We supply pumping lines for large vacuum chambers, and each chamber has to be shut off from its cryogenic or diffusion pump.
We need an air-driven DN500 vacuum gate valve that runs either fully open or fully shut.

1. Volume is 50 a year. This is a premium product: tightness and service life come before price.
2. It fits a 198 mm gap between two ISO 1609 ISO-F 500 flanges: 610 mm outside, 16 M12 bolts on a 580 mm circle straddling the centre line. Each port takes a centring ring in a recess 501 mm across and 4.5 mm deep.
3. When open, nothing may stand in the 500 mm bore.
4. There is 1,400 mm of room above the port centre and 350 mm to either side. Mass is 330 kg at most.
5. Shut, it seals against 1 bar from either side. It must stay shut if the air supply fails. Pressures are equalised before it opens.
6. Site air is 4.5 to 6 bar. It shuts within 6 s and opens within 10 s, and signals both end positions to a 24 V controller.
7. It may be mounted any way up.
8. The line runs down to 1e-9 mbar. Leakage stays below 5e-9 mbar l/s. The valve body is baked at 150 °C. Drive air must not be able to leak into the vacuum.
9. Duty is about ten cycles a day, with 10,000 cycles between services. Moving parts must be renewable with the body left in the line.
10. We have CNC turning and milling, a vertical lathe, TIG welding, clean assembly and helium leak testing. Our suppliers cover cutting, bending, casting, forging, grinding, heat treatment, coating, moulding, springs, bellows and standard parts.

---

**What 1 bar does to a 500 mm port**

The gate's O-ring must lie outside the bore, so I put it on a 512 mm circle. One bar on that area is 0.1 MPa × 205,900 mm² = 20.6 kN. Squeezing a 7 mm ring takes an estimated 12.6 kN more, still to be tested. When the pressure pushes the gate off its seat, the mechanism holds at most 33 kN, and it must do so without air.

**Getting the gate out of the bore**

A pendulum gate needs too much width. If it opens to straight above the port on a pivot 300 mm to one side, a 528 mm gate sweeps 359 mm to the other side, before any case wall. Only 350 mm is free. So the gate slides straight up, by 517 mm, in a case whose top joint is 786 mm above the port centre.

A cylinder pulling the gate directly would need a stroke of about 535 mm, with a bellows of the same travel below it. On a bonnet whose top is 808 mm above the port, that is at least 808 + 2 × 535 = 1,878 mm. The limit is 1,400 mm.

Instead, a 124 mm stroke turns two upper links by a crank 108 mm from their pivot. Their far ends, 464 mm out, drive a 305 mm lower link and move the carriage 535 mm. The actuator therefore stands 155 mm off centre, over the crank.

**Pressing without scuffing the ring**

A wedging gate would drag its ring across the seat. Clamp pistons at 4.5 bar would need 33,200 / 0.45 = 73,800 mm² of area, and would let go when air fails. I use four toggles, 59.2 mm between centres, from a carriage frame to the gate.

A sprung plunger lands on a block on the case floor and stops the gate opposite the port. The frame runs on 18 mm, and the toggles swing from 22° to 4° and push the gate 4.2 mm square onto the seat. In travel the ring clears the seat by 2.5 mm. Shut, it fills a 5.3 mm space, a squeeze of 24%.

At 4° the 33 kN comes back up the frame as only 33.2 × 0.071 = 2.4 kN. The knee stops 2° past straight, where that force presses a lug on the lower link against a pin. This keeps the valve shut without air.

The spring gives 640 N extended, with 5 mm wire, 21 coils and 43 mm of compression. The gate weighs 355 N, so it stays back even with the valve upside down.

**Carrying 8.3 kN at each corner**

Each toggle's load passes through an axle to a 55 mm wheel braced on the rear track. The line contact reaches about 0.418 × √(8,300 × 197,000 / (11.3 × 27.5)) = 960 MPa. Annealed 304L starts to yield at about 300 MPa of such pressure. The wheels are therefore aged 17-4PH, and a hard 17-4PH pad sits in the 304L track at each shut position. Behind the pads lie the rear wall and the 33 mm disc of the port flange.

The frame is 25 mm 304 plate. The offset between toggles and wheels bends it with 2 × 8.3 kN × 57 mm = 950 N·m. At its windows, 170 mm of plate remain, which gives 54 MPa.

Four more wheels take the links' side thrust. The tracks leave 0.3 mm of play for the load wheels and 1.7 mm sideways for heat and weld pull.

**A flat case under vacuum**

A 9.53 mm wall spanning 535 mm between the edge walls would reach 159 MPa and sag about 1.4 mm. Plain 20 mm plate would stop most of that, but adds more than 25 kg net, about two thirds of the mass still allowed. Three ribs on each side, 151 mm apart, bring the wall stress between them down to 13 MPa.

At 50 a year a casting would need a pattern and bring a risk of porosity, so the case is welded from 304L:
- The broad and end walls are laser cut.
- Edge walls and ribs are sawn bar. The edge walls are milled with 2 mm bevels for the inside seal welds.
- Port flanges are turned. The front one's inner end is the seat, faced and lapped after welding.
- The rails are milled and screwed in, so welding never touches them.

**Cylinder and bellows**

At the worst point the carriage moves 5.4 times as fast as the stem. Lifting 650 N therefore takes 3.5 kN, plus 0.5 kN of atmosphere on the bellows: 4.0 kN. A 150 mm piston with a 32 mm rod pulls 7.6 kN at 4.5 bar, a margin of 1.9. A 125 mm piston would pull 5.2 kN, a margin of 1.3, and I want 1.5 for friction.

An edge-welded AM-350 bellows seals the stem. It is 44 mm long shut and 168 mm open. Its outside breathes to the room through a hole in the housing's neck, so air leaking past the cylinder seals escapes there. The housing, piston and top are turned 6061-T6, hard anodised. A 2 mm air way at each end throttles the speed.

**Links, pins and bought parts**

Links and toggles are laser cut from 304, ground to thickness, and reamed at the eyes. Pins and axles are turned 17-4PH, aged and ground. Bought parts include the FKM rings, greased bronze bushes, clips, vented screws with wedge-locking washers, air fittings and two reed switches.

**Order of assembly**

1. Weld the case, machine the top joint and lap the seat.
2. Grind each pad's head to suit its corner, press the pads into the rails and screw the rails in.
3. Build the carriage on the gate: toggles, frame, wheels, axles.
4. Weld stem, disc, bellows and flange. Fit them and the housing to the bonnet, then hang the links and carriage below and screw the piston onto the stem.
5. Lower everything into the case and tighten the bonnet.
6. With the knee on its stop, screw the piston down onto the guide bush's collar, jam its nut and fit the cylinder top.

**Check against the brief**

- Volume: met. The valve's own pieces need no casting pattern or mould. Price: not costed.
- Ports and 198 mm gap: met. The flanges measure 198 mm over their faces and 610 mm across, with 16 M12 holes astride the centre line on a 580 mm circle and recesses of 501 × 4.5 mm. The air fittings stand 14 mm behind the rear port face, more than 1 m above the port centre, so hoses and switch cables need room there.
- Clear bore: to be tested. The plunger's foot is the lowest piece and clears it by 1.4 mm on nominal sizes, but 0.35 mm less stem travel would use that up. Before release the tolerances of stroke and links must be added up, and the stop on the cylinder top shortened if they come to more.
- Room: met, 1,258 mm above the port centre and 310 mm to each side. Mass: met as drawn, 292 kg of the 330 kg allowed; the cooling collar's mass has yet to be added.
- Sealing 1 bar either way: to be tested. I estimate at least 18% squeeze left with pressure against the gate.
- Shut without air: met by the knee. Open, only air holds the gate: if it fails, an upright gate sinks over the port in about 9 s without sealing. A site that cannot accept this needs an air reservoir or a check valve.
- Air pressure: met, with the 1.9 margin. Times: to be tested, estimated at 4 s shutting and 7 s opening.
- End signals: met, one 24 V switch at each end.
- Any way up: met. The spring's 640 N outweighs the 355 N gate, and upside down the piston pushes with 8.0 kN at 4.5 bar where raising the carriage takes 3.5 kN.
- Base pressure and leakage: to be tested. Drive air kept out of the vacuum: met.
- Bake: missed until the actuator is cooled, and then to be tested. The actuator bears only 60 °C, so it must stay cool while the body is at 150 °C. Its aluminium neck would pass 0.167 W/mm K × 3,580 mm² / 59 mm × 90 K = 910 W, far more than the cylinder sheds. A water-cooled collar must go round the neck, clear of the bellows' breather hole, with its flow and the bonnet's extra heating worked out.
- 10,000 cycles: to be tested; the bellows is the likely limit.
- Service in the line: missed within the 1,400 mm of room. The moving parts lift out with the bonnet once the gate is drawn off its seat, and the body stays in place. But with the carriage down, and hanging 18 mm lower once its plunger leaves the block, this takes 1.07 m of free height above the valve plus the hoist, and still over 0.5 m with it up. Up, only air holds it, so the lift must be made with it down and the air vented. Can you clear 1.07 m and the hoist's own height above the valve for this?

The gate can shear a hand, so air is connected only once both ports are bolted up. A hand can still reach it from an opened chamber, so a lockable venting valve comes in the box. It goes in the air line just before the control valve, which must be a two-position one, so that the cylinder empties back through it. Any reservoir or check valve goes upstream of both. The venting valve is locked only with the gate shut, or down for the service lift.

The model that follows lacks the cooling collar and the venting valve. I'll release it only once the collar is worked out and drawn in.

design.py (build123d, millimetres) builds the pieces and their assembly, and ends with product, the parts list, where each made piece names the folder of its shop programs. Its other words: bodies: what moves as one, the first standing still; joins: how the copies of a body hold; joints: a tree, each at 0 in the pose drawn; holds_by: the pair that keeps a setting, or hand, or load; flexible: thin and springy; stops: copies that meet at the end of a range; loops: pins that close a linkage; couples: gears, screws, belts and cables; followers: pushed along until they touch; springs: their two ends; order: each copy with the way it comes from, and how far; show: about six seconds of the product at work; stands: false if it is held, hung or bolted down; mounted: what a wall, door or bench holds; part_of: the larger machine; in_place: wound, tied or threaded where it sits; yearly: how many are made in a year; spec: the ratings, loads, sizes and flows of such a product. Part 1 of 2:

FILE: design.py
"""Pneumatic vacuum gate valve, DN500 ISO-F, drawn shut.

The piston swings a knee linkage, which rolls a carriage down the case. Toggles then press the
gate onto the front flange, and the knee locks just past centre.
"""
from math import acos, atan2, cos, degrees, hypot, radians, sin, sqrt, tan

from build123d import *


# Threads: pitch, core drill and clearance hole
PITCH = {6: 1, 8: 1.25, 10: 1.5, 12: 1.75, 16: 2}
CORE = {5: 4.2, 6: 5, 8: 6.8, 10: 8.5, 12: 10.2, 16: 14}
CLEAR = {5: 5.8, 6: 6.6, 8: 9, 10: 11, 12: 13.5}
RUN_OUT = 3
LOCK_WASHER = {5: (9, 5.4, 2.2), 8: (13.5, 8.7, 2), 10: (16.6, 10.7, 2)}  # DIN 25201: outside, bore and thickness

# Ports: ISO 1609, ISO-F 500, with the recess for its centring ring
FLANGE_D, BORE, RECESS_D, RECESS_H = 610, 500, 501, 4.5
BOLT_CIRCLE, BOLTS, BOLT, BOLT_DEPTH = 580, 16, 12, 20
FACE_TO_FACE, SPIGOT_D, SPIGOT_PLAY, SEAT_H = 198, 524, 0.4, 1.5  # the seat stands above its wall and its weld
PORT_Z = FLANGE_D / 2

# Case
CASE_W, CASE_Z, JOINT_Z = 560, 14, 1091
GAP, WALL_T, EDGE_T, WELD_BEVEL = 112, 9.53, 12.7, 2
RIB_H, RIB_W, PORT_RIB_W, RIB_BEVEL, RIB_Z, RIB_PITCH = 31.75, 25.4, 31.75, 25, 636, 151
INNER_X, INNER_Y, OUTER_Y = CASE_W / 2 - EDGE_T, GAP / 2, GAP / 2 + WALL_T
SEAT_Y, SPIGOT_H = INNER_Y - SEAT_H, SEAT_H + WALL_T
FLANGE_H = FACE_TO_FACE / 2 - SEAT_Y

# Top flange and bonnet
TOP_L, TOP_T, TOP_CORNER, SCREW_PITCH, END_X, STEM_X, FOOT_CIRCLE = 620, 22, 11, 74, 296, -155, 154
TOP_W, ROW_Y, END_Y, LEDGE, SLOT_R = 198, 85, 37, 3, 5  # the walls' tops form a ledge for the seal weld
SEAL_L, SEAL_W, SEAL_R, SEAL_GROOVE, SEAL_GROOVE_H = 558, 136, 20, 6.6, 4.1
OPENING_D, BASE_SEAL_D, BASE_GROOVE_H, BLIND_DEPTH = 76, 87.5, 2.7, 15
SLOT_L, SLOT_W = 2 * (INNER_X + LEDGE), GAP + 2 * LEDGE
WALL_H, BONNET_Z = JOINT_Z - TOP_T - CASE_Z, JOINT_Z + TOP_T
WALL_Z = CASE_Z + WALL_H / 2
ROW_X = [(i - 3.5) * SCREW_PITCH for i in (0, 3, 4, 5, 6, 7)]  # the actuator's foot takes two places
RIM_SCREWS = [(x, s * ROW_Y) for s in (-1, 1) for x in ROW_X] + [(x, s * END_Y) for s in (-1, 1) for x in (-END_X, END_X)]
FOOT_SCREWS = [(STEM_X + x * FOOT_CIRCLE / 2, y * FOOT_CIRCLE / 2) for x, y in ((-1, 0), (1, 0), (0, -1), (0, 1))]
LIFTING_HOLES = [(-END_X, 0), (END_X, 0)]  # for two DIN 580 M12 eyes under a spreader, or for jacking screws

# ISO 3601 O-ring cords, and the widths of their grooves
THIN_CORD, THIN_GROOVE, CORD, GROOVE, GATE_CORD = 3.55, 4.5, 5.3, 6, 7

# Pinned joints: ISO 3547 bushes, DIN 6799 clips
PIN, GATE_PIN, PIN_PLAY, HEAD_D, HEAD_H = 12, 10, 0.05, 18, 2.5
CLIP_D, CLIP_T, CLIP_GROOVE, PIN_TAIL = 9, 1.1, 1.15, 4
LINK_GRIP, CARRIAGE_GRIP, AXLE_L, GATE_PIN_L = 29.7, 38.7, 85, 40
BUSH_L, BUSH_WALL, BUSH_PRESS, WASHER_D, GATE_WASHER_D, WASHER_PLAY, WASHER_T = 12, 1, 0.04, 22, 18, 0.3, 0.91
LINK_T, UPPER_T, LINK_GAP = 12.3, 7.5, 1  # links are ground to thickness, and run between bronze washers
EYE, GATE_EYE, SLOT = PIN + 2 * BUSH_WALL, GATE_PIN + 2 * BUSH_WALL, LINK_T + 2 * LINK_GAP

# Gate
DISH_D, DISH_H = 350, 1
GATE_D, GATE_T, SEAT_GAP, RELIEF_D, RELIEF_H = 528, 24, 0.1, 320, 6
DOVE_R, DOVE_MOUTH, DOVE_H, DOVE_ANGLE = 256, 5.4, 5.2, 55  # squeezes the ring 24%, and 26% at the metal stop
DOVE_LIP_R, DOVE_ROOT_R, VENT, FACE_VENT, FACE_VENT_R, DOVE_VENT_H = 0.4, 0.8, 2, 1.5, 250.7, 4
GATE_PIN_Z, POCKET_L, POCKET_H, NOTCH_X, NOTCH_W, NOTCH_H = 9, 42, 20, 226, 18, 17
PLUG_L, PLUG_DEPTH = 12, 15
GATE_HOLE_L = PLUG_L + GATE_PIN_L  # the set screw is tightened on a pin that bottoms
GATE_Y = -SEAT_Y + SEAT_GAP + GATE_T

# Rails
RAIL_Z, RAIL_L, RAIL_W, RAIL_H, RAIL_LIP_H, RAIL_BACK = 160, 825, 75, 28, 16.5, 6.35
LEFT_WEB, RIGHT_WEB = 3.5, 5  # shutting, the knee pushes the carriage to the right; the room for heat and weld pull is on the left
TRACK_PLAY, LEAD_IN, LEAD_L, BEAD_ROOM = 0.3, 2.5, 12, 3
RAIL_SCREWS, RAIL_PITCH, RAIL_SCREW_Y, RAIL_THREAD, RAIL_HOLE = 5, 170, -15.5, 7.5, 9
PAD_D, PAD_HEAD_D, PAD_PRESS, PAD_RISE = 18, 22, 0.04, 3
RAIL_HOLES = [(i - (RAIL_SCREWS - 1) / 2) * RAIL_PITCH for i in range(RAIL_SCREWS)]  # from the middle of the edge wall

# Carriage
WHEEL_D, WHEEL_PLAY, GUIDE_Z = 55, 0.2, 70
TOGGLE_L, TOGGLE_W, TOGGLE_X, TOGGLE_Z = 59.2, 21, 194, 122
FRAME_W, FRAME_H, FRAME_T, HUB_X, HUB_Z, FRAME_R = 512, 300, 25, 244, 82, 8
WINDOW_D, WINDOW_X, AXLE_HOLE_L, DRAIN_X, DRAIN_D = 130, 125, 78, 170, 6.6
LOCK_X, LOCK_L, LOCK_ROOT, LOCK_GROOVE = 223, 10, 10.5, 8.2  # the set screw seats in a groove, where the axle bends least
PLUNGER_D, PLUNGER_HEAD, WAIST_D, SPARE_TRAVEL, ANVIL_W, ANVIL_H = 30, 50, 19, 2, 25.4, 12.7
POST_Z, POST_L, POST_DEPTH, POST_PRESS, POST_VENT, POST_RING = 38, 46, 16, 0.04, 4, 2
BLOCK_W, BLOCK_H, BLOCK_T, BLOCK_AXIS, BLOCK_HOLES = 48, 36, 30, 15.5, 32
SPRING_D, SPRING_WIRE, SPRING_COILS, SPRING_L, SPRING_FREE = 31, 5, 21, 134, 195  # 640 N hold the gate back, any way up
FLUTE_W, FLUTE_L, FLUTE_H = 18, 72, 2.5
AXLE_Y, WHEEL_X = LINK_T / 2 + LINK_GAP + FRAME_T / 2, HUB_X + LINK_GAP + LINK_T / 2
TRACK_Y, GUIDE_X = AXLE_Y + WHEEL_D / 2, INNER_X - RIGHT_WEB - WHEEL_PLAY / 2 - WHEEL_D / 2
AXLE_HEAD_X = WHEEL_X + LINK_T / 2 + WHEEL_PLAY
AXLE_GRIP = AXLE_HEAD_X - LOCK_X - LOCK_GROOVE / 2
RAIL_Y, LIP_Y = TRACK_Y + RAIL_BACK, TRACK_Y - WHEEL_D - TRACK_PLAY
FRAME_Y, GATE_PIN_Y = AXLE_Y - FRAME_T / 2, GATE_Y - GATE_PIN_Z
TOGGLE_ANGLE, OVERRUN = degrees(acos((AXLE_Y - GATE_PIN_Y) / TOGGLE_L)), 18  # the overrun lifts the gate 4.2
FRAME_Z = PORT_Z + TOGGLE_L * sin(radians(TOGGLE_ANGLE))
PLUNGER_Y, PLUNGER_Z = FRAME_Y - BLOCK_AXIS, CASE_Z + EDGE_T + ANVIL_H
WAIST_END, PLUNGER_GRIP = PLUNGER_HEAD + SPRING_L - SPARE_TRAVEL, PLUNGER_HEAD + SPRING_L + BLOCK_H + OVERRUN
BLOCK_Z = PLUNGER_Z + PLUNGER_HEAD + SPRING_L + BLOCK_H / 2
CORNERS = [(-1, -1), (1, -1), (-1, 1), (1, 1)]
PADS_Z = [FRAME_Z + s * TOGGLE_Z + PAD_RISE for s in (-1, 1)]  # under the wheels while the ring is squeezed
FLUTE_Z = BLOCK_Z - FRAME_Z - (BLOCK_H + FLUTE_L) / 2

# Actuator, heights from the bonnet's top
CYLINDER_D, CYLINDER_H, NECK_D, FOOT_D, FOOT_H = 186, 450, 124, 182, 13
NECK_H, SHOULDER_H, NECK_R, SHOULDER_R = 72, 108, 15, 50
ROOM_D, ROOM_H, FLOOR_H, PISTON_BORE, STROKE = 104, 190, 259, 150, 124
BASE_D, BASE_H, DISC_T, LIP_H, LIP_RELIEF, LIP_ROOT = 112, 8, 5, 2, 1.5, 93
BELLOWS_D, BELLOWS_BORE, BELLOWS_L, BELLOWS_FREE = 96, 66, 44, 136
STEM_D, STEM_THREAD, THREAD_L, UNDERCUT_D, UNDERCUT_L = 32, 16, 34, 13, 4
CLEVIS_D, CLEVIS_W, CLEVIS_UP, CLEVIS_DOWN, CLEVIS_SLOT = 40, 29.3, 66, 14, 17  # its pin comes out below the bellows
GUIDE_D, GUIDE_L, COLLAR_D, COLLAR_H, STEM_SEAL_Z, GUIDE_SEAL_Z = 45, 74, 56, 5, -4, -16
STEM_GROOVE_D, GUIDE_GROOVE_D, PISTON_GROOVE_D = 38, 39.5, 140.8
CIRCLIP_D, CIRCLIP_T, CIRCLIP_GROOVE = 42.5, 1.75, 1.85  # DIN 471
PISTON_D, PISTON_T, SOCKET_H, PISTON_SEAL_Z, HUB_SEAL_Z = 149.4, 32, 12, 17.5, 5
SETTING, SPANNER_D, SPANNER_SPAN = 2, 8, 70  # the piston is screwed along the stem to set its landing
BAND_D, BAND_Z, BAND_W, MAGNET_Z, MAGNET_W = 146.9, 3, 8, 24, 5
LID_D, LID_T, LID_SPIGOT, LID_CIRCLE, LID_SCREWS, LID_THREAD = 180, 12, 13, 165, 8, 17
LID_PLAY, LID_SINK, LID_SINK_D, BUFFER_D, NUT_ROOM_D, NUT_ROOM_H = 0.1, 6.5, 11, 110, 40, 16
AIR_THREAD, AIR_PITCH, AIR_CORE, AIR_DEPTH, SPOT_D, SPOT_H = 9.73, 0.907, 8.8, 10, 18, 1  # G1/8
AIR_WAY = 2  # throttles the gate to 4 s shutting and 7 s opening
SWITCH_ANGLE, SWITCH_DEPTH, SWITCH_HOLE, BREATHER_D, BREATHER_H = 55, 12, 13.5, 4, 50
DISC_H = BASE_H + LIP_H + BELLOWS_L
PISTON_H = FLOOR_H + COLLAR_H  # the collar takes the piston's thrust once the knee has locked
LID_H = CYLINDER_H - PISTON_H - PISTON_T - STROKE
STEM_L = PISTON_H + SOCKET_H - SETTING - DISC_H + CLEVIS_UP
AIR_PORTS, AIR_WAY_L = (FLOOR_H + 3, CYLINDER_H - LID_H + 2), (CYLINDER_D - PISTON_BORE) / 2 + 1
SWITCHES = [PISTON_H + MAGNET_Z + MAGNET_W / 2 + s for s in (0, STROKE)]

# Knee linkage
PIVOT_X, UPPER_L, LOWER_L, PAST_CENTRE = -244, 464, 305, 2
CRANK, CRANK_ANGLE, STOP_ARM = 108, 13, 42
TRAVEL = 535  # of the carriage over the stroke: the gate clears the whole bore
UPPER_R, LOWER_R, STEM_LINK_R = 20, 19, 15
LUG_L, LUG_TIP, LUG_BACK = 47, 16, 39
BOSS_L, BOSS_W, BOSS_T, BOSS_HOLES, BOSS_END = 40, 80, 16, 56, 17


def polar(start, length, angle):
    return start[0] + length * cos(radians(angle)), start[1] + length * sin(radians(angle))


def heading(a, b):
    return degrees(atan2(b[1] - a[1], b[0] - a[0]))


REACH = polar((UPPER_L, 0), LOWER_L, PAST_CENTRE)
CENTRE = (0, FRAME_Z)
PIVOT = (PIVOT_X, FRAME_Z + sqrt(hypot(*REACH) ** 2 - PIVOT_X ** 2))
SWING = heading(PIVOT, CENTRE) - heading((0, 0), REACH)
KNEE, STOP = polar(PIVOT, UPPER_L, SWING), polar(PIVOT, UPPER_L - STOP_ARM, SWING)
CRANK_PIN = polar(PIVOT, CRANK, SWING + CRANK_ANGLE)
CLEVIS = (STEM_X, BONNET_Z + DISC_H - CLEVIS_UP)
STEM_LINK_L = hypot(CRANK_PIN[0] - CLEVIS[0], CRANK_PIN[1] - CLEVIS[1])
BOSS_DROP = JOINT_Z - PIVOT[1]
LID_HOLES = [polar((0, 0), LID_CIRCLE / 2, (i + 0.5) * 360 / LID_SCREWS) for i in range(LID_SCREWS)]

UP = (Align.CENTER, Align.CENTER, Align.MIN)
DOWN = (Align.CENTER, Align.CENTER, Align.MAX)


def tube(outer, inner, z, height):
    with BuildPart() as p:
        with BuildSketch(Plane.XY.offset(z)):
            Circle(outer / 2)
            Circle(inner / 2, mode=Mode.SUBTRACT)
        extrude(amount=height)
    return p.part


def groove(outer, inner, middle, width):
    add(tube(outer, inner, middle - width / 2, width), mode=Mode.SUBTRACT)


def blind(d, depth):
    Cylinder(d / 2, depth, align=DOWN, mode=Mode.SUBTRACT)


def tapped(d, depth, core=None):
    blind(d, depth)
    blind(core or CORE[d], depth + RUN_OUT)


def facing(point, normal):
    return Plane(point, z_dir=normal).location


def rim(p, d, *heights):
    """The round edges of one diameter at the given heights."""
    return [e for e in p.edges().filter_by(GeomType.CIRCLE)
            if abs(2 * e.radius - d) < 0.001 and any(abs(e.arc_center.Z - z) < 0.001 for z in heights)]


def on_cylinder(height, angle=90, d=CYLINDER_D):
    x, y = polar((0, 0), d / 2, angle)
    return facing((x, y, height), (x, y, 0))


# Case

def make_broad_wall():
    with BuildPart() as p:
        with BuildSketch():
            with Locations((0, CASE_Z - PORT_Z + WALL_H / 2)):
                Rectangle(CASE_W, WALL_H)
            Circle((SPIGOT_D + SPIGOT_PLAY) / 2, mode=Mode.SUBTRACT)
        extrude(amount=WALL_T)
    return p.part


def make_edge_wall():
    """The inside is at x = 0; its bevels take the seal welds, clear of gate and rail."""
    with BuildPart() as p:
        Box(EDGE_T, GAP, WALL_H, align=(Align.MIN, Align.CENTER, Align.CENTER))
        chamfer(p.edges().filter_by(Axis.Z).group_by(Axis.X)[0], WELD_BEVEL)
        with Locations([facing((0, RAIL_SCREW_Y, z), (-1, 0, 0)) for z in RAIL_HOLES]):
            blind(5, RAIL_THREAD)
            blind(CORE[5], RAIL_HOLE)
    return p.part


def make_end_wall():
    with BuildPart() as p:
        Box(2 * INNER_X, GAP, EDGE_T, align=UP)
    return p.part


def make_stop_block():
    with BuildPart() as p:
        Box(ANVIL_W, ANVIL_W, ANVIL_H, align=DOWN)
    return p.part


RAIL_TOP, LEAD_Z = RAIL_Z + RAIL_L, RAIL_Z + RAIL_L - LEAD_L
CHANNEL = [(LIP_Y, RAIL_Z), (TRACK_Y, RAIL_Z), (TRACK_Y, LEAD_Z), (TRACK_Y + LEAD_IN, RAIL_TOP),
           (LIP_Y - LEAD_IN, RAIL_TOP), (LIP_Y, LEAD_Z)]


def rail(web):
    """A channel on the edge wall at x = 0: the load wheels run between its flanges, the guide wheels on its web."""
    with BuildPart() as p:
        with BuildSketch(Plane.XY.offset(RAIL_Z)):
            Polygon((0, RAIL_Y - RAIL_W), (RAIL_LIP_H, RAIL_Y - RAIL_W), (RAIL_LIP_H, AXLE_Y), (RAIL_H, AXLE_Y),
                    (RAIL_H, RAIL_Y), (BEAD_ROOM, RAIL_Y), (0, RAIL_Y - BEAD_ROOM), align=None)
        extrude(amount=RAIL_L)
        with BuildSketch(Plane.YZ.offset(web)):
            Polygon(*CHANNEL, align=None)
        extrude(amount=RAIL_H, mode=Mode.SUBTRACT)
        with BuildSketch(Plane.XZ.offset(-TRACK_Y)):  # the web's lead-in
            Polygon((web, LEAD_Z), (web, RAIL_TOP), (web - LEAD_IN, RAIL_TOP), align=None)
        extrude(amount=TRACK_Y - LIP_Y, mode=Mode.SUBTRACT)
        with Locations([facing((0, RAIL_SCREW_Y, WALL_Z + z), (1, 0, 0)) for z in RAIL_HOLES]):
            Hole(CLEAR[5] / 2)
        with Locations([facing((INNER_X - WHEEL_X, RAIL_Y, z), (0, 1, 0)) for z in PADS_Z]):
            blind(PAD_D, RAIL_BACK)
        with Locations(facing((INNER_X, RAIL_Y, PORT_Z), (0, 1, 0))):  # leaves the bore clear
            blind(RECESS_D, RAIL_BACK)
    return p.part


def make_left_rail():
    return rail(LEFT_WEB)


def make_right_rail():
    return mirror(rail(RIGHT_WEB), Plane.YZ)


def make_wheel_pad():
    """Its hard end lies flush in the track and takes the seating load to the rear wall.

    The head is the rail's shim: it is ground to suit each case, which sets the gate's squeeze at that corner.
    """
    with BuildPart() as p:
        Cylinder(PAD_HEAD_D / 2, INNER_Y - RAIL_Y, align=DOWN)
        Cylinder((PAD_D + PAD_PRESS) / 2, RAIL_BACK, align=UP)
        chamfer(rim(p, PAD_D + PAD_PRESS, RAIL_BACK), 0.3)
    return p.part


def make_rib():
    with BuildPart() as p:
        with BuildSketch():
            Trapezoid(CASE_W, RIB_H, 90 - RIB_BEVEL)
        extrude(amount=RIB_W / 2, both=True)
    return p.part


def make_port_rib():
    with BuildPart() as p:
        Box(CASE_W, RIB_H, PORT_RIB_W)
    return p.part


def make_port_flange():
    """The spigot's end, at z = 0, is the seat."""
    with BuildPart() as p:
        add(tube(SPIGOT_D, BORE, 0, SPIGOT_H))
        add(tube(FLANGE_D, BORE, SPIGOT_H, FLANGE_H - SPIGOT_H))
        chamfer(rim(p, FLANGE_D, FLANGE_H) + rim(p, BORE, 0), 1)
        with Locations((0, 0, FLANGE_H)):
            blind(RECESS_D, RECESS_H)
            with PolarLocations(BOLT_CIRCLE / 2, BOLTS, 180 / BOLTS):
                tapped(BOLT, BOLT_DEPTH)
    return p.part


def top_outline():
    with BuildSketch() as s:
        Rectangle(TOP_L, TOP_W)
        chamfer(s.vertices(), TOP_CORNER)
    return s.sketch


def make_top_flange():
    with BuildPart() as p:
        with BuildSketch():
            add(top_outline())
            RectangleRounded(SLOT_L, SLOT_W, SLOT_R, mode=Mode.SUBTRACT)
        extrude(amount=TOP_T)
        with BuildSketch(Plane.XY.offset(TOP_T)):
            RectangleRounded(SEAL_L + SEAL_GROOVE, SEAL_W + SEAL_GROOVE, SEAL_R + SEAL_GROOVE / 2)
            RectangleRounded(SEAL_L - SEAL_GROOVE, SEAL_W - SEAL_GROOVE, SEAL_R - SEAL_GROOVE / 2, mode=Mode.SUBTRACT)
        extrude(amount=-SEAL_GROOVE_H, mode=Mode.SUBTRACT)
        with Locations(RIM_SCREWS):
            Hole(BOLT / 2)
    return p.part


def make_bonnet():
    with BuildPart() as p:
        extrude(top_outline(), TOP_T)
        with Locations(RIM_SCREWS):
            Hole(CLEAR[BOLT] / 2)
        with Locations(LIFTING_HOLES):
            Hole(BOLT / 2)
        with Locations((STEM_X, 0, TOP_T)):
            Hole(OPENING_D / 2)
            seal = BASE_SEAL_D + THIN_CORD
            groove(seal + THIN_GROOVE, seal - THIN_GROOVE, -BASE_GROOVE_H / 2, BASE_GROOVE_H)
        with Locations([(x, y, TOP_T) for x, y in FOOT_SCREWS]):
            tapped(BOLT, BLIND_DEPTH)
        with Locations([facing((PIVOT_X, s * BOSS_HOLES / 2, 0), (0, 0, -1)) for s in (-1, 1)]):
            tapped(10, BLIND_DEPTH)
    return p.part


# Linkage

def make_pivot_boss():
    with BuildPart() as p:
        Box(BOSS_L, BOSS_W, BOSS_T, align=UP)
        Box(BOSS_L, LINK_T, BOSS_DROP + BOSS_END, align=UP)
        with GridLocations(0, BOSS_HOLES, 1, 2):
            Hole(CLEAR[10] / 2)
        with Locations(facing((0, 0, BOSS_DROP), (0, 1, 0))):
            Hole(EYE / 2)
    return p.part


UPPER_HOLES = [(0, 0), polar((0, 0), CRANK, CRANK_ANGLE), (UPPER_L, 0), (UPPER_L - STOP_ARM, 0)]


def make_upper_link():
    with BuildPart() as p:
        with BuildSketch():
            Polygon(*UPPER_HOLES[2::-1], align=None)
            offset(amount=UPPER_R)
        extrude(amount=UPPER_T / 2, both=True)
        with Locations(UPPER_HOLES):
            Hole(PIN / 2)
    return p.part


def make_lower_link():
    """The knee is at the origin; the lug behind it lands on the stop pin."""
    land = STOP_ARM * sin(radians(PAST_CENTRE)) + (PIN - PIN_PLAY) / 2
    end = LOWER_L + LOWER_R
    with BuildPart() as p:
        with BuildSketch() as s:
            Polygon((-LOWER_R, -LOWER_R), (end, -LOWER_R), (end, LOWER_R), (-LOWER_R, LUG_BACK),
                    (-LUG_L, LUG_TIP), (-LUG_L, land), (-LOWER_R, land), align=None)
            corners = s.vertices().sort_by(Axis.X)
            fillet(corners[2:], 12)
            fillet(s.vertices().sort_by(Axis.X)[:2], 2)
        extrude(amount=LINK_T / 2, both=True)
        with Locations((0, 0), (LOWER_L, 0)):
            Hole(EYE / 2)
    return p.part


def straight_link(length, width, far_eye):
    with BuildPart() as p:
        with BuildSketch():
            SlotCenterPoint((length / 2, 0), (length, 0), width)
        extrude(amount=LINK_T / 2, both=True)
        Hole(EYE / 2)
        with Locations((length, 0)):
            Hole(far_eye / 2)
    return p.part


def make_stem_link():
    return straight_link(STEM_LINK_L, 2 * STEM_LINK_R, EYE)


def make_toggle():
    return straight_link(TOGGLE_L, TOGGLE_W, GATE_EYE)


def headed_pin(length, grip, root=CLIP_D, width=CLIP_GROOVE):
    with BuildPart() as p:
        Cylinder(HEAD_D / 2, HEAD_H, align=DOWN)
        Cylinder((PIN - PIN_PLAY) / 2, length, align=UP)
        chamfer(rim(p, PIN - PIN_PLAY, length), 1)
        groove(PIN, root, grip + width / 2, width)
    return p.part


def make_link_pin():
    return headed_pin(LINK_GRIP + PIN_TAIL, LINK_GRIP)


def make_carriage_pin():
    return headed_pin(CARRIAGE_GRIP + PIN_TAIL, CARRIAGE_GRIP)


def make_axle():
    return headed_pin(AXLE_L, AXLE_GRIP, LOCK_ROOT, LOCK_GROOVE)


def make_gate_pin():
    with BuildPart() as p:
        Cylinder((GATE_PIN - PIN_PLAY) / 2, GATE_PIN_L, align=UP)
        chamfer(rim(p, GATE_PIN - PIN_PLAY, GATE_PIN_L), 1)
    return p.part


def make_washer():
    return tube(WASHER_D, PIN + WASHER_PLAY, -WASHER_T / 2, WASHER_T)


def make_gate_washer():
    return tube(GATE_WASHER_D, GATE_PIN + WASHER_PLAY, -WASHER_T / 2, WASHER_T)


# Gate and carriage

PIN_VENT_X = NOTCH_X - GATE_HOLE_L + VENT


def dovetail():
    """Section of the gate's groove, x the radius. The rounded lips leave 6.1 for the cord of 7, which has room to swell in a bake."""
    mouth = DOVE_MOUTH / 2
    flank = [(mouth + DOVE_H / tan(radians(DOVE_ANGLE)), -DOVE_H), (mouth, 0), (mouth + 1, 0), (mouth + 1, 1)]
    with BuildSketch() as s:
        Polygon(*[(DOVE_R + side * half, GATE_T + up) for side in (1, -1) for half, up in flank[::side]], align=None)
        fillet(s.vertices().group_by(Axis.Y)[0], DOVE_ROOT_R)
        fillet(s.vertices().sort_by_distance((DOVE_R, GATE_T, 0))[:2], DOVE_LIP_R)
    return s.sketch


def make_gate():
    """The back lies on z = 0."""
    with BuildPart() as p:
        Cylinder(GATE_D / 2, GATE_T, align=UP)
        Cylinder(RELIEF_D / 2, RELIEF_H, align=UP, mode=Mode.SUBTRACT)
        chamfer(rim(p, GATE_D, 0, GATE_T), 0.5)
        with Locations((0, 0, GATE_T)):
            blind(DISH_D, DISH_H)
        with BuildSketch(Plane.XZ):
            add(dovetail())
        revolve(axis=Axis.Z, mode=Mode.SUBTRACT)
        with Locations([on_cylinder(GATE_T - DOVE_VENT_H, a, GATE_D) for a in (90, 270)]):  # vents outside the ring
            blind(VENT, GATE_D / 2 - DOVE_R)
        with Locations((0, 0, GATE_T)), PolarLocations(FACE_VENT_R, 2):  # and inside it, to the port
            blind(FACE_VENT, DOVE_VENT_H)
        with BuildSketch():  # pockets for the toggles
            with GridLocations(2 * TOGGLE_X, 2 * TOGGLE_Z, 2, 2):
                RectangleRounded(SLOT, POCKET_L, 4)
        extrude(amount=POCKET_H, mode=Mode.SUBTRACT)
        with BuildSketch():  # flats where the pins go in
            with GridLocations(2 * NOTCH_X + 30, 2 * TOGGLE_Z, 2, 2):
                RectangleRounded(30, NOTCH_W, 3)
        extrude(amount=NOTCH_H, mode=Mode.SUBTRACT)
        with Locations([facing((sx * NOTCH_X, sy * TOGGLE_Z, GATE_PIN_Z), (sx, 0, 0)) for sx, sy in CORNERS]):
            tapped(BOLT, PLUG_DEPTH)
            blind(GATE_PIN, GATE_HOLE_L)
        with GridLocations(2 * PIN_VENT_X, 2 * TOGGLE_Z, 2, 2):
            Cylinder(VENT / 2, GATE_PIN_Z, align=UP, mode=Mode.SUBTRACT)
        with Locations(facing((0, PLUNGER_Z + POST_Z - PORT_Z, 0), (0, 0, -1))):
            blind(PIN, POST_DEPTH + RUN_OUT / 2)
    return p.part


def frame_outline():
    with BuildSketch() as s:
        Rectangle(2 * HUB_X, FRAME_H)
        Rectangle(FRAME_W, 2 * HUB_Z)
        fillet([v for v in s.vertices() if abs(v.X) < HUB_X + 1], FRAME_R)
        fillet([v for v in s.vertices() if abs(v.X) > FRAME_W / 2 - 1], 2)
    return s.sketch


def make_frame():
    with BuildPart() as p:
        with BuildSketch():
            add(frame_outline())
            with GridLocations(2 * WINDOW_X, 0, 2, 1):
                Circle(WINDOW_D / 2, mode=Mode.SUBTRACT)
            with GridLocations(2 * TOGGLE_X, 2 * TOGGLE_Z, 2, 2):
                RectangleRounded(SLOT, POCKET_L, 5, mode=Mode.SUBTRACT)
        extrude(amount=FRAME_T / 2, both=True)
        with Locations((0, 0), *[(sx * GUIDE_X, sy * GUIDE_Z) for sx, sy in CORNERS]):
            Hole(PIN / 2)
        with GridLocations(2 * DRAIN_X, 2 * TOGGLE_Z, 2, 2):  # vents of the axle holes
            Hole(DRAIN_D / 2)
        with Locations([(s * BLOCK_HOLES / 2, BLOCK_Z - FRAME_Z) for s in (-1, 1)]):
            Hole(CLEAR[8] / 2)
        with BuildSketch(Plane.XY.offset(FRAME_T / 2)), Locations((0, FLUTE_Z)):  # clears the spring
            RectangleRounded(FLUTE_W, FLUTE_L, 5)
        extrude(amount=-FLUTE_H, mode=Mode.SUBTRACT)
        with Locations([facing((sx * HUB_X, sy * TOGGLE_Z, 0), (sx, 0, 0)) for sx, sy in CORNERS]):
            blind(PIN, AXLE_HOLE_L)
        with Locations([facing((sx * LOCK_X, sy * FRAME_H / 2, 0), (0, sy, 0)) for sx, sy in CORNERS]):
            blind(8, FRAME_H / 2 - TOGGLE_Z)
    return p.part


def make_wheel():
    with BuildPart() as p:
        add(tube(WHEEL_D, EYE, -LINK_T / 2, LINK_T))
        chamfer(p.edges().filter_by(GeomType.CIRCLE), 0.5)
    return p.part


def make_stop_plunger():
    """Lands on the end wall's block and holds the gate opposite the port while the frame runs on."""
    with BuildPart() as p:
        Cylinder(PLUNGER_D / 2, PLUNGER_HEAD, align=UP)
        Cylinder(WAIST_D / 2, WAIST_END, align=UP)
        Cylinder((PIN - PIN_PLAY) / 2, PLUNGER_GRIP + PIN_TAIL, align=UP)
        chamfer(rim(p, PLUNGER_D, 0) + rim(p, PIN - PIN_PLAY, PLUNGER_GRIP + PIN_TAIL), 1)
        groove(PIN, CLIP_D, PLUNGER_GRIP + CLIP_GROOVE / 2, CLIP_GROOVE)
        with Locations(facing((0, 0, POST_Z), (0, 1, 0))):
            Hole(EYE / 2)
    return p.part


def make_gate_post():
    with BuildPart() as p:
        add(tube(PIN + POST_PRESS, POST_VENT, -POST_DEPTH, POST_DEPTH))
        add(tube(PIN - PIN_PLAY, POST_VENT, 0, POST_L - POST_DEPTH))
        add(tube(HEAD_D, POST_VENT, 0, POST_RING))  # trapped between gate and plunger, so a bake can't free the post
        chamfer(rim(p, PIN - PIN_PLAY, POST_L - POST_DEPTH) + rim(p, PIN + POST_PRESS, -POST_DEPTH), 1)
    return p.part


def make_plunger_guide():
    with BuildPart() as p:
        Box(BLOCK_W, BLOCK_H, BLOCK_T, align=UP)
        with GridLocations(BLOCK_HOLES, 0, 2, 1):
            Hole(8 / 2)
        with Locations(facing((0, 0, BLOCK_AXIS), (0, 1, 0))):
            Hole(EYE / 2)
    return p.part


def make_gate_spring():
    return tube(SPRING_D, SPRING_D - 2 * SPRING_WIRE, 0, SPRING_L)  # a coil, drawn as the room it takes


# Actuator

def make_stem():
    """The clevis pin's axis is y."""
    with BuildPart() as p:
        Cylinder(STEM_THREAD / 2, STEM_L + THREAD_L, align=UP)
        Cylinder((STEM_D - PIN_PLAY) / 2, STEM_L, align=UP)
        with Locations((0, 0, -CLEVIS_DOWN)):
            Cylinder(CLEVIS_D / 2, CLEVIS_DOWN + CLEVIS_UP, align=UP)
            Box(CLEVIS_D, SLOT, CLEVIS_DOWN + CLEVIS_SLOT, align=UP, mode=Mode.SUBTRACT)
            with GridLocations(0, CLEVIS_W + SLOT, 1, 2):  # flats for the pin's head and clip
                Box(CLEVIS_D, SLOT, CLEVIS_DOWN + CLEVIS_SLOT, align=UP, mode=Mode.SUBTRACT)
        groove(STEM_THREAD, UNDERCUT_D, STEM_L + UNDERCUT_L / 2, UNDERCUT_L)
        chamfer(rim(p, STEM_THREAD, STEM_L + THREAD_L) + rim(p, STEM_D - PIN_PLAY, STEM_L), 1.5)
        with Locations(facing((0, 0, 0), (0, 1, 0))):
            Hole(PIN / 2)
    return p.part


def make_bellows():
    return tube(BELLOWS_D, BELLOWS_BORE, 0, BELLOWS_L)  # edge-welded diaphragms, drawn as the room they take


def make_bellows_disc():
    with BuildPart() as p:
        add(tube(BELLOWS_D, STEM_D, 0, DISC_T))
        groove(BELLOWS_D, LIP_ROOT, LIP_H - LIP_RELIEF / 2, LIP_RELIEF)  # leaves a thin lip for the last diaphragm
    return p.part


def make_bellows_flange():
    with BuildPart() as p:
        add(tube(BASE_D - LID_PLAY, BELLOWS_BORE, 0, BASE_H))
        add(tube(BELLOWS_D, BELLOWS_BORE, BASE_H, LIP_H))
        groove(BELLOWS_D, LIP_ROOT, BASE_H + LIP_RELIEF / 2, LIP_RELIEF)  # leaves a thin lip for the first diaphragm
    return p.part


def housing_outline():
    """Half section of the bottle shape: x is the radius."""
    with BuildSketch() as s:
        Polygon((0, 0), (FOOT_D / 2, 0), (FOOT_D / 2, FOOT_H), (NECK_D / 2, FOOT_H), (NECK_D / 2, NECK_H),
                (CYLINDER_D / 2, SHOULDER_H), (CYLINDER_D / 2, CYLINDER_H), (0, CYLINDER_H), align=None)
        for height, radius in ((NECK_H, NECK_R), (SHOULDER_H, SHOULDER_R), (CYLINDER_H, 2)):
            fillet([v for v in s.vertices() if v.X > 1 and abs(v.Y - height) < 0.001], radius)
    return s.sketch


def make_housing():
    with BuildPart() as p:
        with BuildSketch(Plane.XZ):
            add(housing_outline())
        revolve(axis=Axis.Z)
        Hole(GUIDE_D / 2)
        Cylinder(ROOM_D / 2, ROOM_H, align=UP, mode=Mode.SUBTRACT)
        Cylinder(BASE_D / 2, BASE_H, align=UP, mode=Mode.SUBTRACT)
        with Locations((0, 0, CYLINDER_H)):
            blind(PISTON_BORE, CYLINDER_H - FLOOR_H)
            blind(LID_D, LID_T)
        chamfer(rim(p, GUIDE_D, FLOOR_H), 0.6)
        with Locations((0, 0, CYLINDER_H - LID_T)):
            Cone(PISTON_BORE / 2, PISTON_BORE / 2 + 1, 3, align=DOWN, mode=Mode.SUBTRACT)  # lead-in for the seals
            with Locations(LID_HOLES):
                tapped(6, LID_THREAD)
        with Locations((0, 0, FOOT_H)), PolarLocations(FOOT_CIRCLE / 2, 4):
            blind(CLEAR[BOLT], FOOT_H)
        with Locations([on_cylinder(h) for h in AIR_PORTS]):
            blind(SPOT_D, SPOT_H)
            tapped(AIR_THREAD, AIR_DEPTH, AIR_CORE)
            blind(AIR_WAY, AIR_WAY_L)
        with Locations([on_cylinder(h, SWITCH_ANGLE) for h in SWITCHES]):
            blind(8, SWITCH_DEPTH)
            blind(7, SWITCH_HOLE)
        with Locations(on_cylinder(BREATHER_H, d=NECK_D)):
            blind(BREATHER_D, 14)
    return p.part


def make_guide_bush():
    with BuildPart() as p:
        add(tube(COLLAR_D, STEM_D, 0, COLLAR_H))
        add(tube(GUIDE_D - PIN_PLAY, STEM_D, -GUIDE_L, GUIDE_L))
        chamfer(rim(p, GUIDE_D - PIN_PLAY, -GUIDE_L) + rim(p, STEM_D, -GUIDE_L), 1)
        groove(STEM_GROOVE_D, STEM_D, STEM_SEAL_Z, THIN_GROOVE)
        groove(GUIDE_D, GUIDE_GROOVE_D, GUIDE_SEAL_Z, THIN_GROOVE)
        groove(GUIDE_D, CIRCLIP_D, ROOM_H - FLOOR_H - CIRCLIP_GROOVE / 2, CIRCLIP_GROOVE)
    return p.part


def make_piston():
    with BuildPart() as p:
        add(tube(PISTON_D, STEM_THREAD, 0, PISTON_T))
        Cylinder(STEM_D / 2, SOCKET_H, align=UP, mode=Mode.SUBTRACT)
        chamfer(rim(p, PISTON_D, 0, PISTON_T), 0.5)
        groove(STEM_GROOVE_D, STEM_D, HUB_SEAL_Z, THIN_GROOVE)
        groove(PISTON_BORE, BAND_D, BAND_Z + BAND_W / 2, BAND_W)
        groove(PISTON_BORE, PISTON_GROOVE_D, PISTON_SEAL_Z, GROOVE)
        groove(PISTON_BORE, PISTON_GROOVE_D, MAGNET_Z + MAGNET_W / 2, MAGNET_W)
        with Locations((0, 0, PISTON_T)), GridLocations(SPANNER_SPAN, 0, 2, 1):  # for a pin wrench
            blind(SPANNER_D, SPANNER_D)
    return p.part


def make_cylinder_top():
    with BuildPart() as p:
        Cylinder(LID_D / 2 - LID_PLAY, LID_T, align=DOWN)
        Cylinder((PISTON_BORE - LID_PLAY) / 2, LID_T + LID_SPIGOT, align=DOWN)
        Cylinder(BUFFER_D / 2, LID_H, align=DOWN)  # stops the piston short of the air port
        chamfer(rim(p, PISTON_BORE - LID_PLAY, -LID_T - LID_SPIGOT), 0.5)
        groove(PISTON_BORE, PISTON_GROOVE_D, -LID_T - GROOVE, GROOVE)
        with Locations((0, 0, NUT_ROOM_H - LID_H)):
            blind(NUT_ROOM_D, NUT_ROOM_H)
        with Locations(LID_HOLES):
            CounterBoreHole(CLEAR[6] / 2, LID_SINK_D / 2, LID_SINK)
    return p.part


# Bought parts

def make_cap_screw(d, length, vented=False):
    head, key = {5: (8.5, 4), 6: (10, 5), 8: (13, 6), 10: (16, 8), 12: (18, 10)}[d]
    with BuildPart() as p:
        Cylinder(head / 2, d, align=UP)
        Cylinder(d / 2, length, align=DOWN)
        chamfer(rim(p, head, d) + rim(p, d, -length), d / 12)
        with BuildSketch(Plane.XY.offset(d)):
            RegularPolygon(key / 2, 6, major_radius=False)
        extrude(amount=-0.55 * d, mode=Mode.SUBTRACT)
        if vented:
            Hole(d / 10)
    return p.part


def make_set_screw(d, length):
    with BuildPart() as p:
        add(tube(d, d / 6, -length, length))
        chamfer(rim(p, d, -length), 0.6)
        with BuildSketch():
            RegularPolygon(d / 4, 6, major_radius=False)
        extrude(amount=-0.4 * length, mode=Mode.SUBTRACT)
    return p.part


def make_nut(d, flats, height):
    with BuildPart() as p:
        with BuildSketch():
            RegularPolygon(flats / 2, 6, major_radius=False)
        extrude(amount=height)
        Hole(d / 2)
    return p.part


def make_lock_washer(d):
    outer, inner, thickness = LOCK_WASHER[d]
    return tube(outer, inner, 0, thickness)


def make_clip(outer, inner, thickness, mouth):
    with BuildPart() as p:
        add(tube(outer, inner, 0, thickness))
        Box(outer, mouth, thickness, align=(Align.MIN, Align.CENTER, Align.MIN), mode=Mode.SUBTRACT)
    return p.part


def make_o_ring(bore, cord):
    with BuildPart() as p:
        Torus((bore + cord) / 2, cord / 2)
    return p.part


def make_bonnet_o_ring():
    with BuildSketch() as path:
        RectangleRounded(SEAL_L, SEAL_W, SEAL_R)
    with BuildPart() as p:
        with BuildSketch(Plane(path.wire() @ 0, z_dir=path.wire() % 0)):
            Circle(CORD / 2)
        sweep(path=path.wire())
    return p.part


def make_air_fitting():
    with BuildPart() as p:
        add(tube(AIR_THREAD, 5, -6, 6))
        add(make_nut(5, 14, 7))
        add(tube(13.5, 8, 7, 14))
    return p.part


def make_reed_switch():
    with BuildPart() as p:
        Cylinder(4, SWITCH_DEPTH - 2, align=DOWN)
        Cylinder(4, 22, align=UP)
        add(tube(8, 6, 22, 8))  # M8 plug
    return p.part


def front(point, y=0, angle=0):
    """At (x, z) in the plane of the port, with the piece's z toward the front."""
    return Pos(point[0], y, point[1]) * Rot(90, 0, 0) * Rot(0, 0, angle)


def back(point, y):
    return facing((point[0], y, point[1]), (0, 1, 0))


def on_stem(height):
    return Pos(STEM_X, 0, BONNET_Z + height)


def on_axles(x):
    """The four places at x from the middle, with the piece's z inward."""
    return [facing((sx * x, AXLE_Y, FRAME_Z + sz * TOGGLE_Z), (-sx, 0, 0)) for sx, sz in CORNERS]


def on_gate_pins(x, way=-1):
    return [facing((sx * x, GATE_PIN_Y, PORT_Z + sz * TOGGLE_Z), (way * sx, 0, 0)) for sx, sz in CORNERS]


def on_plunger(height):
    return Pos(0, PLUNGER_Y, PLUNGER_Z + height)

GUIDES = [(sx * GUIDE_X, FRAME_Z + sz * GUIDE_Z) for sx, sz in CORNERS]

if __name__ == "__main__":
    sides = [Rot(0, 0, 0), Rot(0, 0, 180)]
    pinned = [PIVOT, CRANK_PIN, KNEE, STOP, CLEVIS]
    boss_seats = [facing((PIVOT_X, s * BOSS_HOLES / 2, JOINT_Z - BOSS_T), (0, 0, -1)) for s in (-1, 1)]
    guide_seats = [back((s * BLOCK_HOLES / 2, BLOCK_Z), FRAME_Y + FRAME_T) for s in (-1, 1)]
    rail_seats = [facing((s * (INNER_X - RAIL_LIP_H), RAIL_SCREW_Y, WALL_Z + z), (-s, 0, 0)) for s in (-1, 1) for z in RAIL_HOLES]
    washer_y, pin_y = (LINK_T + LINK_GAP) / 2, -LINK_T / 2 - 0.1
    wall, edge_wall, pad, flange = make_broad_wall(), make_edge_wall(), make_wheel_pad(), make_port_flange()
    rib, port_rib, upper_link, toggle = make_rib(), make_port_rib(), make_upper_link(), make_toggle()
    link_pin, carriage_pin, axle, gate_pin = make_link_pin(), make_carriage_pin(), make_axle(), make_gate_pin()
    wheel, washer, clip = make_wheel(), make_washer(), make_clip(18.5, CLIP_D, CLIP_T, 7.6)
    bush = tube(EYE + BUSH_PRESS, PIN, -BUSH_L / 2, BUSH_L)
    gate_bush = tube(GATE_EYE + BUSH_PRESS, GATE_PIN, -BUSH_L / 2, BUSH_L)
    bonnet_screw, top_screw, rail_screw = make_cap_screw(12, 40), make_cap_screw(6, 20), make_cap_screw(5, 25, True)
    stem_seal, cylinder_seal = make_o_ring(31.5, THIN_CORD), make_o_ring(140, CORD)
    assembly = Compound(children=[
        *[side * front((0, PORT_Z), -INNER_Y) * wall for side in sides],  # Broad wall
        *[side * front((0, PORT_Z), -SEAT_Y) * flange for side in sides],  # Port flange
        *[Pos(0, 0, WALL_Z) * Rot(0, a, 0) * Pos(INNER_X, 0) * edge_wall for a in (180, 0)],  # Edge wall
        Pos(0, 0, CASE_Z) * make_end_wall(),  # End wall-1
        Pos(-INNER_X, 0) * make_left_rail(),  # Left rail-1
        Pos(INNER_X, 0) * make_right_rail(),  # Right rail-1
        *[front((s * WHEEL_X, z), RAIL_Y) * pad for z in PADS_Z for s in (-1, 1)],  # Wheel pad
        *[at * make_lock_washer(5) for at in rail_seats],  # Rail lock washer
        *[at * Pos(0, 0, LOCK_WASHER[5][2]) * rail_screw for at in rail_seats],  # Rail screw
        on_plunger(0) * make_stop_block(),  # Stop block-1
        *[side * Pos(0, -OUTER_Y - RIB_H / 2, RIB_Z) * port_rib for side in sides],  # Port rib
        *[side * Pos(0, OUTER_Y + RIB_H / 2, RIB_Z + i * RIB_PITCH) * rib for i in (1, 2) for side in sides[::-1]],  # Rib
        Pos(0, 0, JOINT_Z - TOP_T) * make_top_flange(),  # Top flange-1
        Pos(0, 0, JOINT_Z - SEAL_GROOVE_H + CORD / 2) * make_bonnet_o_ring(),  # Bonnet O-ring-1
        Pos(0, 0, JOINT_Z) * make_bonnet(),  # Bonnet-1
        *[Pos(x, y, BONNET_Z) * bonnet_screw for x, y in RIM_SCREWS],  # Bonnet screw
        Pos(PIVOT_X, 0, JOINT_Z) * Rot(180, 0, 0) * make_pivot_boss(),  # Pivot boss-1
        *[at * make_lock_washer(10) for at in boss_seats],  # Boss lock washer
        *[at * Pos(0, 0, LOCK_WASHER[10][2]) * make_cap_screw(10, 30, True) for at in boss_seats],  # Boss screw
        *[front(PIVOT, s * (LINK_GAP + (LINK_T + UPPER_T) / 2), SWING) * upper_link for s in (-1, 1)],  # Upper link
        front(KNEE, 0, SWING + PAST_CENTRE) * make_lower_link(),  # Lower link-1
        front(CLEVIS, 0, heading(CLEVIS, CRANK_PIN)) * make_stem_link(),  # Stem link-1
        *[back(at, -LINK_GRIP / 2) * link_pin for at in pinned],  # Link pin
        *[back(at, LINK_GRIP / 2) * clip for at in pinned],  # Clip
        on_plunger(PLUNGER_GRIP) * clip,  # Clip-6
        front(CENTRE, AXLE_Y) * make_frame(),  # Frame-1
        *[back(at, pin_y) * carriage_pin for at in GUIDES + [CENTRE]],  # Carriage pin
        *[back(at, pin_y + CARRIAGE_GRIP) * clip for at in GUIDES + [CENTRE]],  # Clip
        *[at * wheel for at in on_axles(WHEEL_X) + [front(g) for g in GUIDES]],  # Wheel
        *[at * bush for at in on_axles(WHEEL_X) + [front(g) for g in GUIDES] + on_axles(TOGGLE_X)],  # Bush
        *[front(at) * bush for at in (PIVOT, CLEVIS, CRANK_PIN, KNEE, CENTRE)],  # Bush
        *[at * washer for at in on_axles(HUB_X + LINK_GAP / 2) + [front(g, washer_y) for g in GUIDES + [CENTRE]]],  # Washer
        *[front(at, s * washer_y) * washer for s in (-1, 1) for at in (PIVOT, CRANK_PIN, KNEE)],  # Washer
        *[at * washer for s in (-1, 1) for at in on_axles(TOGGLE_X + s * washer_y)],  # Washer
        *[front(CLEVIS, s * washer_y) * washer for s in (-1, 1)],  # Washer
        *[at * make_gate_washer() for s in (-1, 1) for at in on_gate_pins(TOGGLE_X + s * washer_y)],  # Gate washer
        *[at * axle for at in on_axles(AXLE_HEAD_X)],  # Axle
        *[facing((sx * LOCK_X, AXLE_Y, FRAME_Z + sz * (TOGGLE_Z + LOCK_ROOT / 2 + n * LOCK_L)), (0, 0, sz))
          * make_set_screw(8, LOCK_L) for n in (1, 2) for sx, sz in CORNERS],  # Axle set screw
        *[Pos(at.position) * Rot(TOGGLE_ANGLE + 180, 0, 0) * Plane.YZ.location * toggle for at in on_axles(TOGGLE_X)],  # Toggle
        *[at * gate_bush for at in on_gate_pins(TOGGLE_X)],  # Gate bush
        *[at * gate_pin for at in on_gate_pins(NOTCH_X - PLUG_L)],  # Gate pin
        *[at * make_set_screw(BOLT, PLUG_L) for at in on_gate_pins(NOTCH_X, 1)],  # Gate set screw
        front((0, PORT_Z), GATE_Y) * make_gate(),  # Gate-1
        front((0, PORT_Z), GATE_Y - GATE_T + DOVE_H - GATE_CORD / 2) * make_o_ring(2 * DOVE_R - GATE_CORD, GATE_CORD),  # Gate O-ring-1
        back((0, PLUNGER_Z + POST_Z), GATE_Y) * make_gate_post(),  # Gate post-1
        on_plunger(0) * make_stop_plunger(),  # Stop plunger-1
        front((0, PLUNGER_Z + POST_Z), PLUNGER_Y) * bush,  # Bush-18
        on_plunger(PLUNGER_HEAD) * make_gate_spring(),  # Gate spring-1
        front((0, BLOCK_Z), FRAME_Y) * make_plunger_guide(),  # Plunger guide-1
        *[Pos(0, PLUNGER_Y, BLOCK_Z + s * (BLOCK_H - BUSH_L - 1) / 2) * bush for s in (-1, 1)],  # Bush
        *[at * make_lock_washer(8) for at in guide_seats],  # Guide lock washer
        *[at * Pos(0, 0, LOCK_WASHER[8][2]) * make_cap_screw(8, 45, True) for at in guide_seats],  # Guide screw
        on_stem(THIN_CORD / 2 - BASE_GROOVE_H) * make_o_ring(BASE_SEAL_D, THIN_CORD),  # Bellows O-ring-1
        on_stem(0) * make_bellows_flange(),  # Bellows flange-1
        on_stem(BASE_H + LIP_H) * make_bellows(),  # Bellows-1
        on_stem(DISC_H) * make_bellows_disc(),  # Bellows disc-1
        on_stem(DISC_H - CLEVIS_UP) * make_stem(),  # Stem-1
        on_stem(0) * make_housing(),  # Housing-1
        *[Pos(x, y, BONNET_Z + FOOT_H) * make_cap_screw(12, 25) for x, y in FOOT_SCREWS],  # Foot screw
        on_stem(FLOOR_H) * make_guide_bush(),  # Guide bush-1
        on_stem(ROOM_H - CIRCLIP_T) * make_clip(52, CIRCLIP_D, CIRCLIP_T, 5),  # Circlip-1
        on_stem(FLOOR_H + GUIDE_SEAL_Z) * make_o_ring(38.7, THIN_CORD),  # Guide O-ring-1
        *[on_stem(h) * stem_seal for h in (FLOOR_H + STEM_SEAL_Z, PISTON_H + HUB_SEAL_Z)],  # Stem O-ring
        on_stem(PISTON_H) * make_piston(),  # Piston-1
        on_stem(PISTON_H) * tube(PISTON_BORE - LID_PLAY, BAND_D, BAND_Z, BAND_W),  # Guide band-1
        on_stem(PISTON_H) * tube(149, PISTON_GROOVE_D, MAGNET_Z, MAGNET_W),  # Magnet ring-1
        on_stem(PISTON_H + PISTON_T) * make_nut(STEM_THREAD, 24, 8),  # Jam nut-1
        *[on_stem(h) * cylinder_seal for h in (PISTON_H + PISTON_SEAL_Z, CYLINDER_H - LID_T - GROOVE)],  # Cylinder O-ring
        on_stem(CYLINDER_H) * make_cylinder_top(),  # Cylinder top-1
        *[on_stem(CYLINDER_H - LID_SINK) * Pos(x, y) * top_screw for x, y in LID_HOLES],  # Top screw
        *[on_stem(0) * on_cylinder(h, d=CYLINDER_D - 2 * SPOT_H) * make_air_fitting() for h in AIR_PORTS],  # Air fitting
        *[on_stem(0) * on_cylinder(h, SWITCH_ANGLE) * make_reed_switch() for h in SWITCHES],  # Reed switch
        *[on_stem(0) * on_cylinder(h, SWITCH_ANGLE) * make_nut(8, 13, 4) for h in SWITCHES],  # Switch nut
    ])


def some(name, *numbers):
    return [f"{name}-{n}" for n in numbers]


def every(name, count):
    return some(name, *range(1, count + 1))


def thread(male, d, pitch, start, end):
    return {"male": male, "d": d, "pitch": pitch, "from": [0, 0, start], "to": [0, 0, end]}


def made(material, finish, *names, **more):
    return {n: {"folder": n.lower().replace(" ", "_"), "material": material, "finish": finish, **more} for n in names}


def steel(name):
    return {"bought": name, "material": "stainless steel 304", "finish": "stainless steel"}


def seal(name):
    return {"bought": name, "material": "rubber FKM", "finish": "black rubber"}


def greased(size):
    return {"bought": f"wrapped bronze bush ISO 3547 {size}, its pockets filled with PFPE vacuum grease",
            "material": "phosphor bronze", "finish": "bronze"}


def hinge(name, on, moves, at, axis, **more):
    return {"name": name, "type": "hinge", "on": on, "moves": moves, "at": at.position, "axis": axis, **more}


def put(copies, way, travel=60):
    return {"put": [copies] if isinstance(copies, str) else copies, "from": way, "travel": travel}


def group(name, first, *steps):
    return {"group": name, "steps": [{"put": [first]}, *steps]}


RIGHT, LEFT, BEHIND, BEFORE, ABOVE, BELOW = [1, 0, 0], [-1, 0, 0], [0, 1, 0], [0, -1, 0], [0, 0, 1], [0, 0, -1]
OUTWARD = list(enumerate([LEFT, RIGHT, LEFT, RIGHT], 1))
RAILS, OVER_SPIGOT = 2 * ["Left rail-1", "Right rail-1"], [[0, -10, 0], [0, 0, 950]]
BUSHED = every("Wheel", 8) + every("Toggle", 4) + ["Pivot boss-1"] + 2 * ["Stem link-1"] + 2 * ["Lower link-1"]
BUSHED += ["Stop plunger-1"] + 2 * ["Plunger guide-1"]

product = {
    "name": "Pneumatic vacuum gate valve DN500 ISO-F",
    "yearly": 50,
    "pieces": {
        **made("stainless steel 304L", "stainless steel", "Broad wall", "Edge wall", "End wall", "Rib", "Port rib", "Stop block",
               "Left rail", "Right rail", "Port flange", "Top flange", "Bonnet", "Bellows disc", "Bellows flange"),
        **made("stainless steel 304", "stainless steel", "Pivot boss", "Upper link", "Lower link", "Stem link", "Frame",
               "Toggle", "Gate", "Plunger guide", "Gate spring"),
        **made("stainless steel 17-4PH", "stainless steel", "Link pin", "Carriage pin", "Axle", "Gate pin", "Wheel",
               "Stop plunger", "Gate post", "Wheel pad"),
        **made("stainless steel AM-350", "stainless steel", "Bellows"),
        **made("bronze CuSn12", "bronze", "Guide bush"),
        **made("phosphor bronze", "bronze", "Washer", "Gate washer"),
        **made("aluminium 6061-T6", "#55555c anodised aluminium", "Housing", "Cylinder top"),
        **made("aluminium 6061-T6", "anodised aluminium", "Piston", threads=[thread(False, STEM_THREAD, 2, SOCKET_H, PISTON_T)]),
        **made("stainless steel 304L", "stainless steel", "Stem",
               threads=[thread(True, STEM_THREAD, 2, STEM_L + UNDERCUT_L, STEM_L + THREAD_L)]),
        "Bonnet screw": steel("ISO4762 M12x40"),
        "Foot screw": steel("ISO4762 M12x25"),
        "Top screw": steel("ISO4762 M6x20"),
        "Boss screw": steel("ISO4762 M10x30 vented"),
        "Guide screw": steel("ISO4762 M8x45 vented"),
        "Rail screw": steel("ISO4762 M5x25 vented"),
        "Boss lock washer": steel("wedge-locking washer pair DIN 25201, 10.7 x 16.6 x 2"),
        "Guide lock washer": steel("wedge-locking washer pair DIN 25201, 8.7 x 13.5 x 2"),
        "Rail lock washer": steel("wedge-locking washer pair DIN 25201, 5.4 x 9 x 2.2"),
        "Axle set screw": steel("ISO4026 M8x10 vented"),
        "Gate set screw": steel("ISO4026 M12x12 vented"),
        "Jam nut": steel("ISO4035 M16"),
        "Switch nut": steel("ISO4035 M8x1"),
        "Clip": {**steel("DIN6799 9"), "material": "stainless spring steel 301"},
        "Circlip": {**steel("circlip DIN 471 45 x 1.75"), "material": "stainless spring steel 301", "flexible": True},
        "Gate O-ring": seal("O-ring 500 x 7, stretched 1% in its groove"),
        "Bonnet O-ring": seal("O-ring 425 x 5.3, laid in a rectangular groove"),
        "Bellows O-ring": seal("ORING 87.5x3.55"),
        "Guide O-ring": seal("ORING 38.7x3.55"),
        "Stem O-ring": seal("ORING 31.5x3.55"),
        "Cylinder O-ring": seal("ORING 140x5.3"),
        "Bush": greased("12 x 14 x 12"),
        "Gate bush": greased("10 x 12 x 12"),
        # a strip with a scarfed gap, drawn closed
        "Guide band": {"bought": "PTFE piston guide band 8 x 1.5", "material": "PTFE", "finish": "brown plastic", "flexible": True},
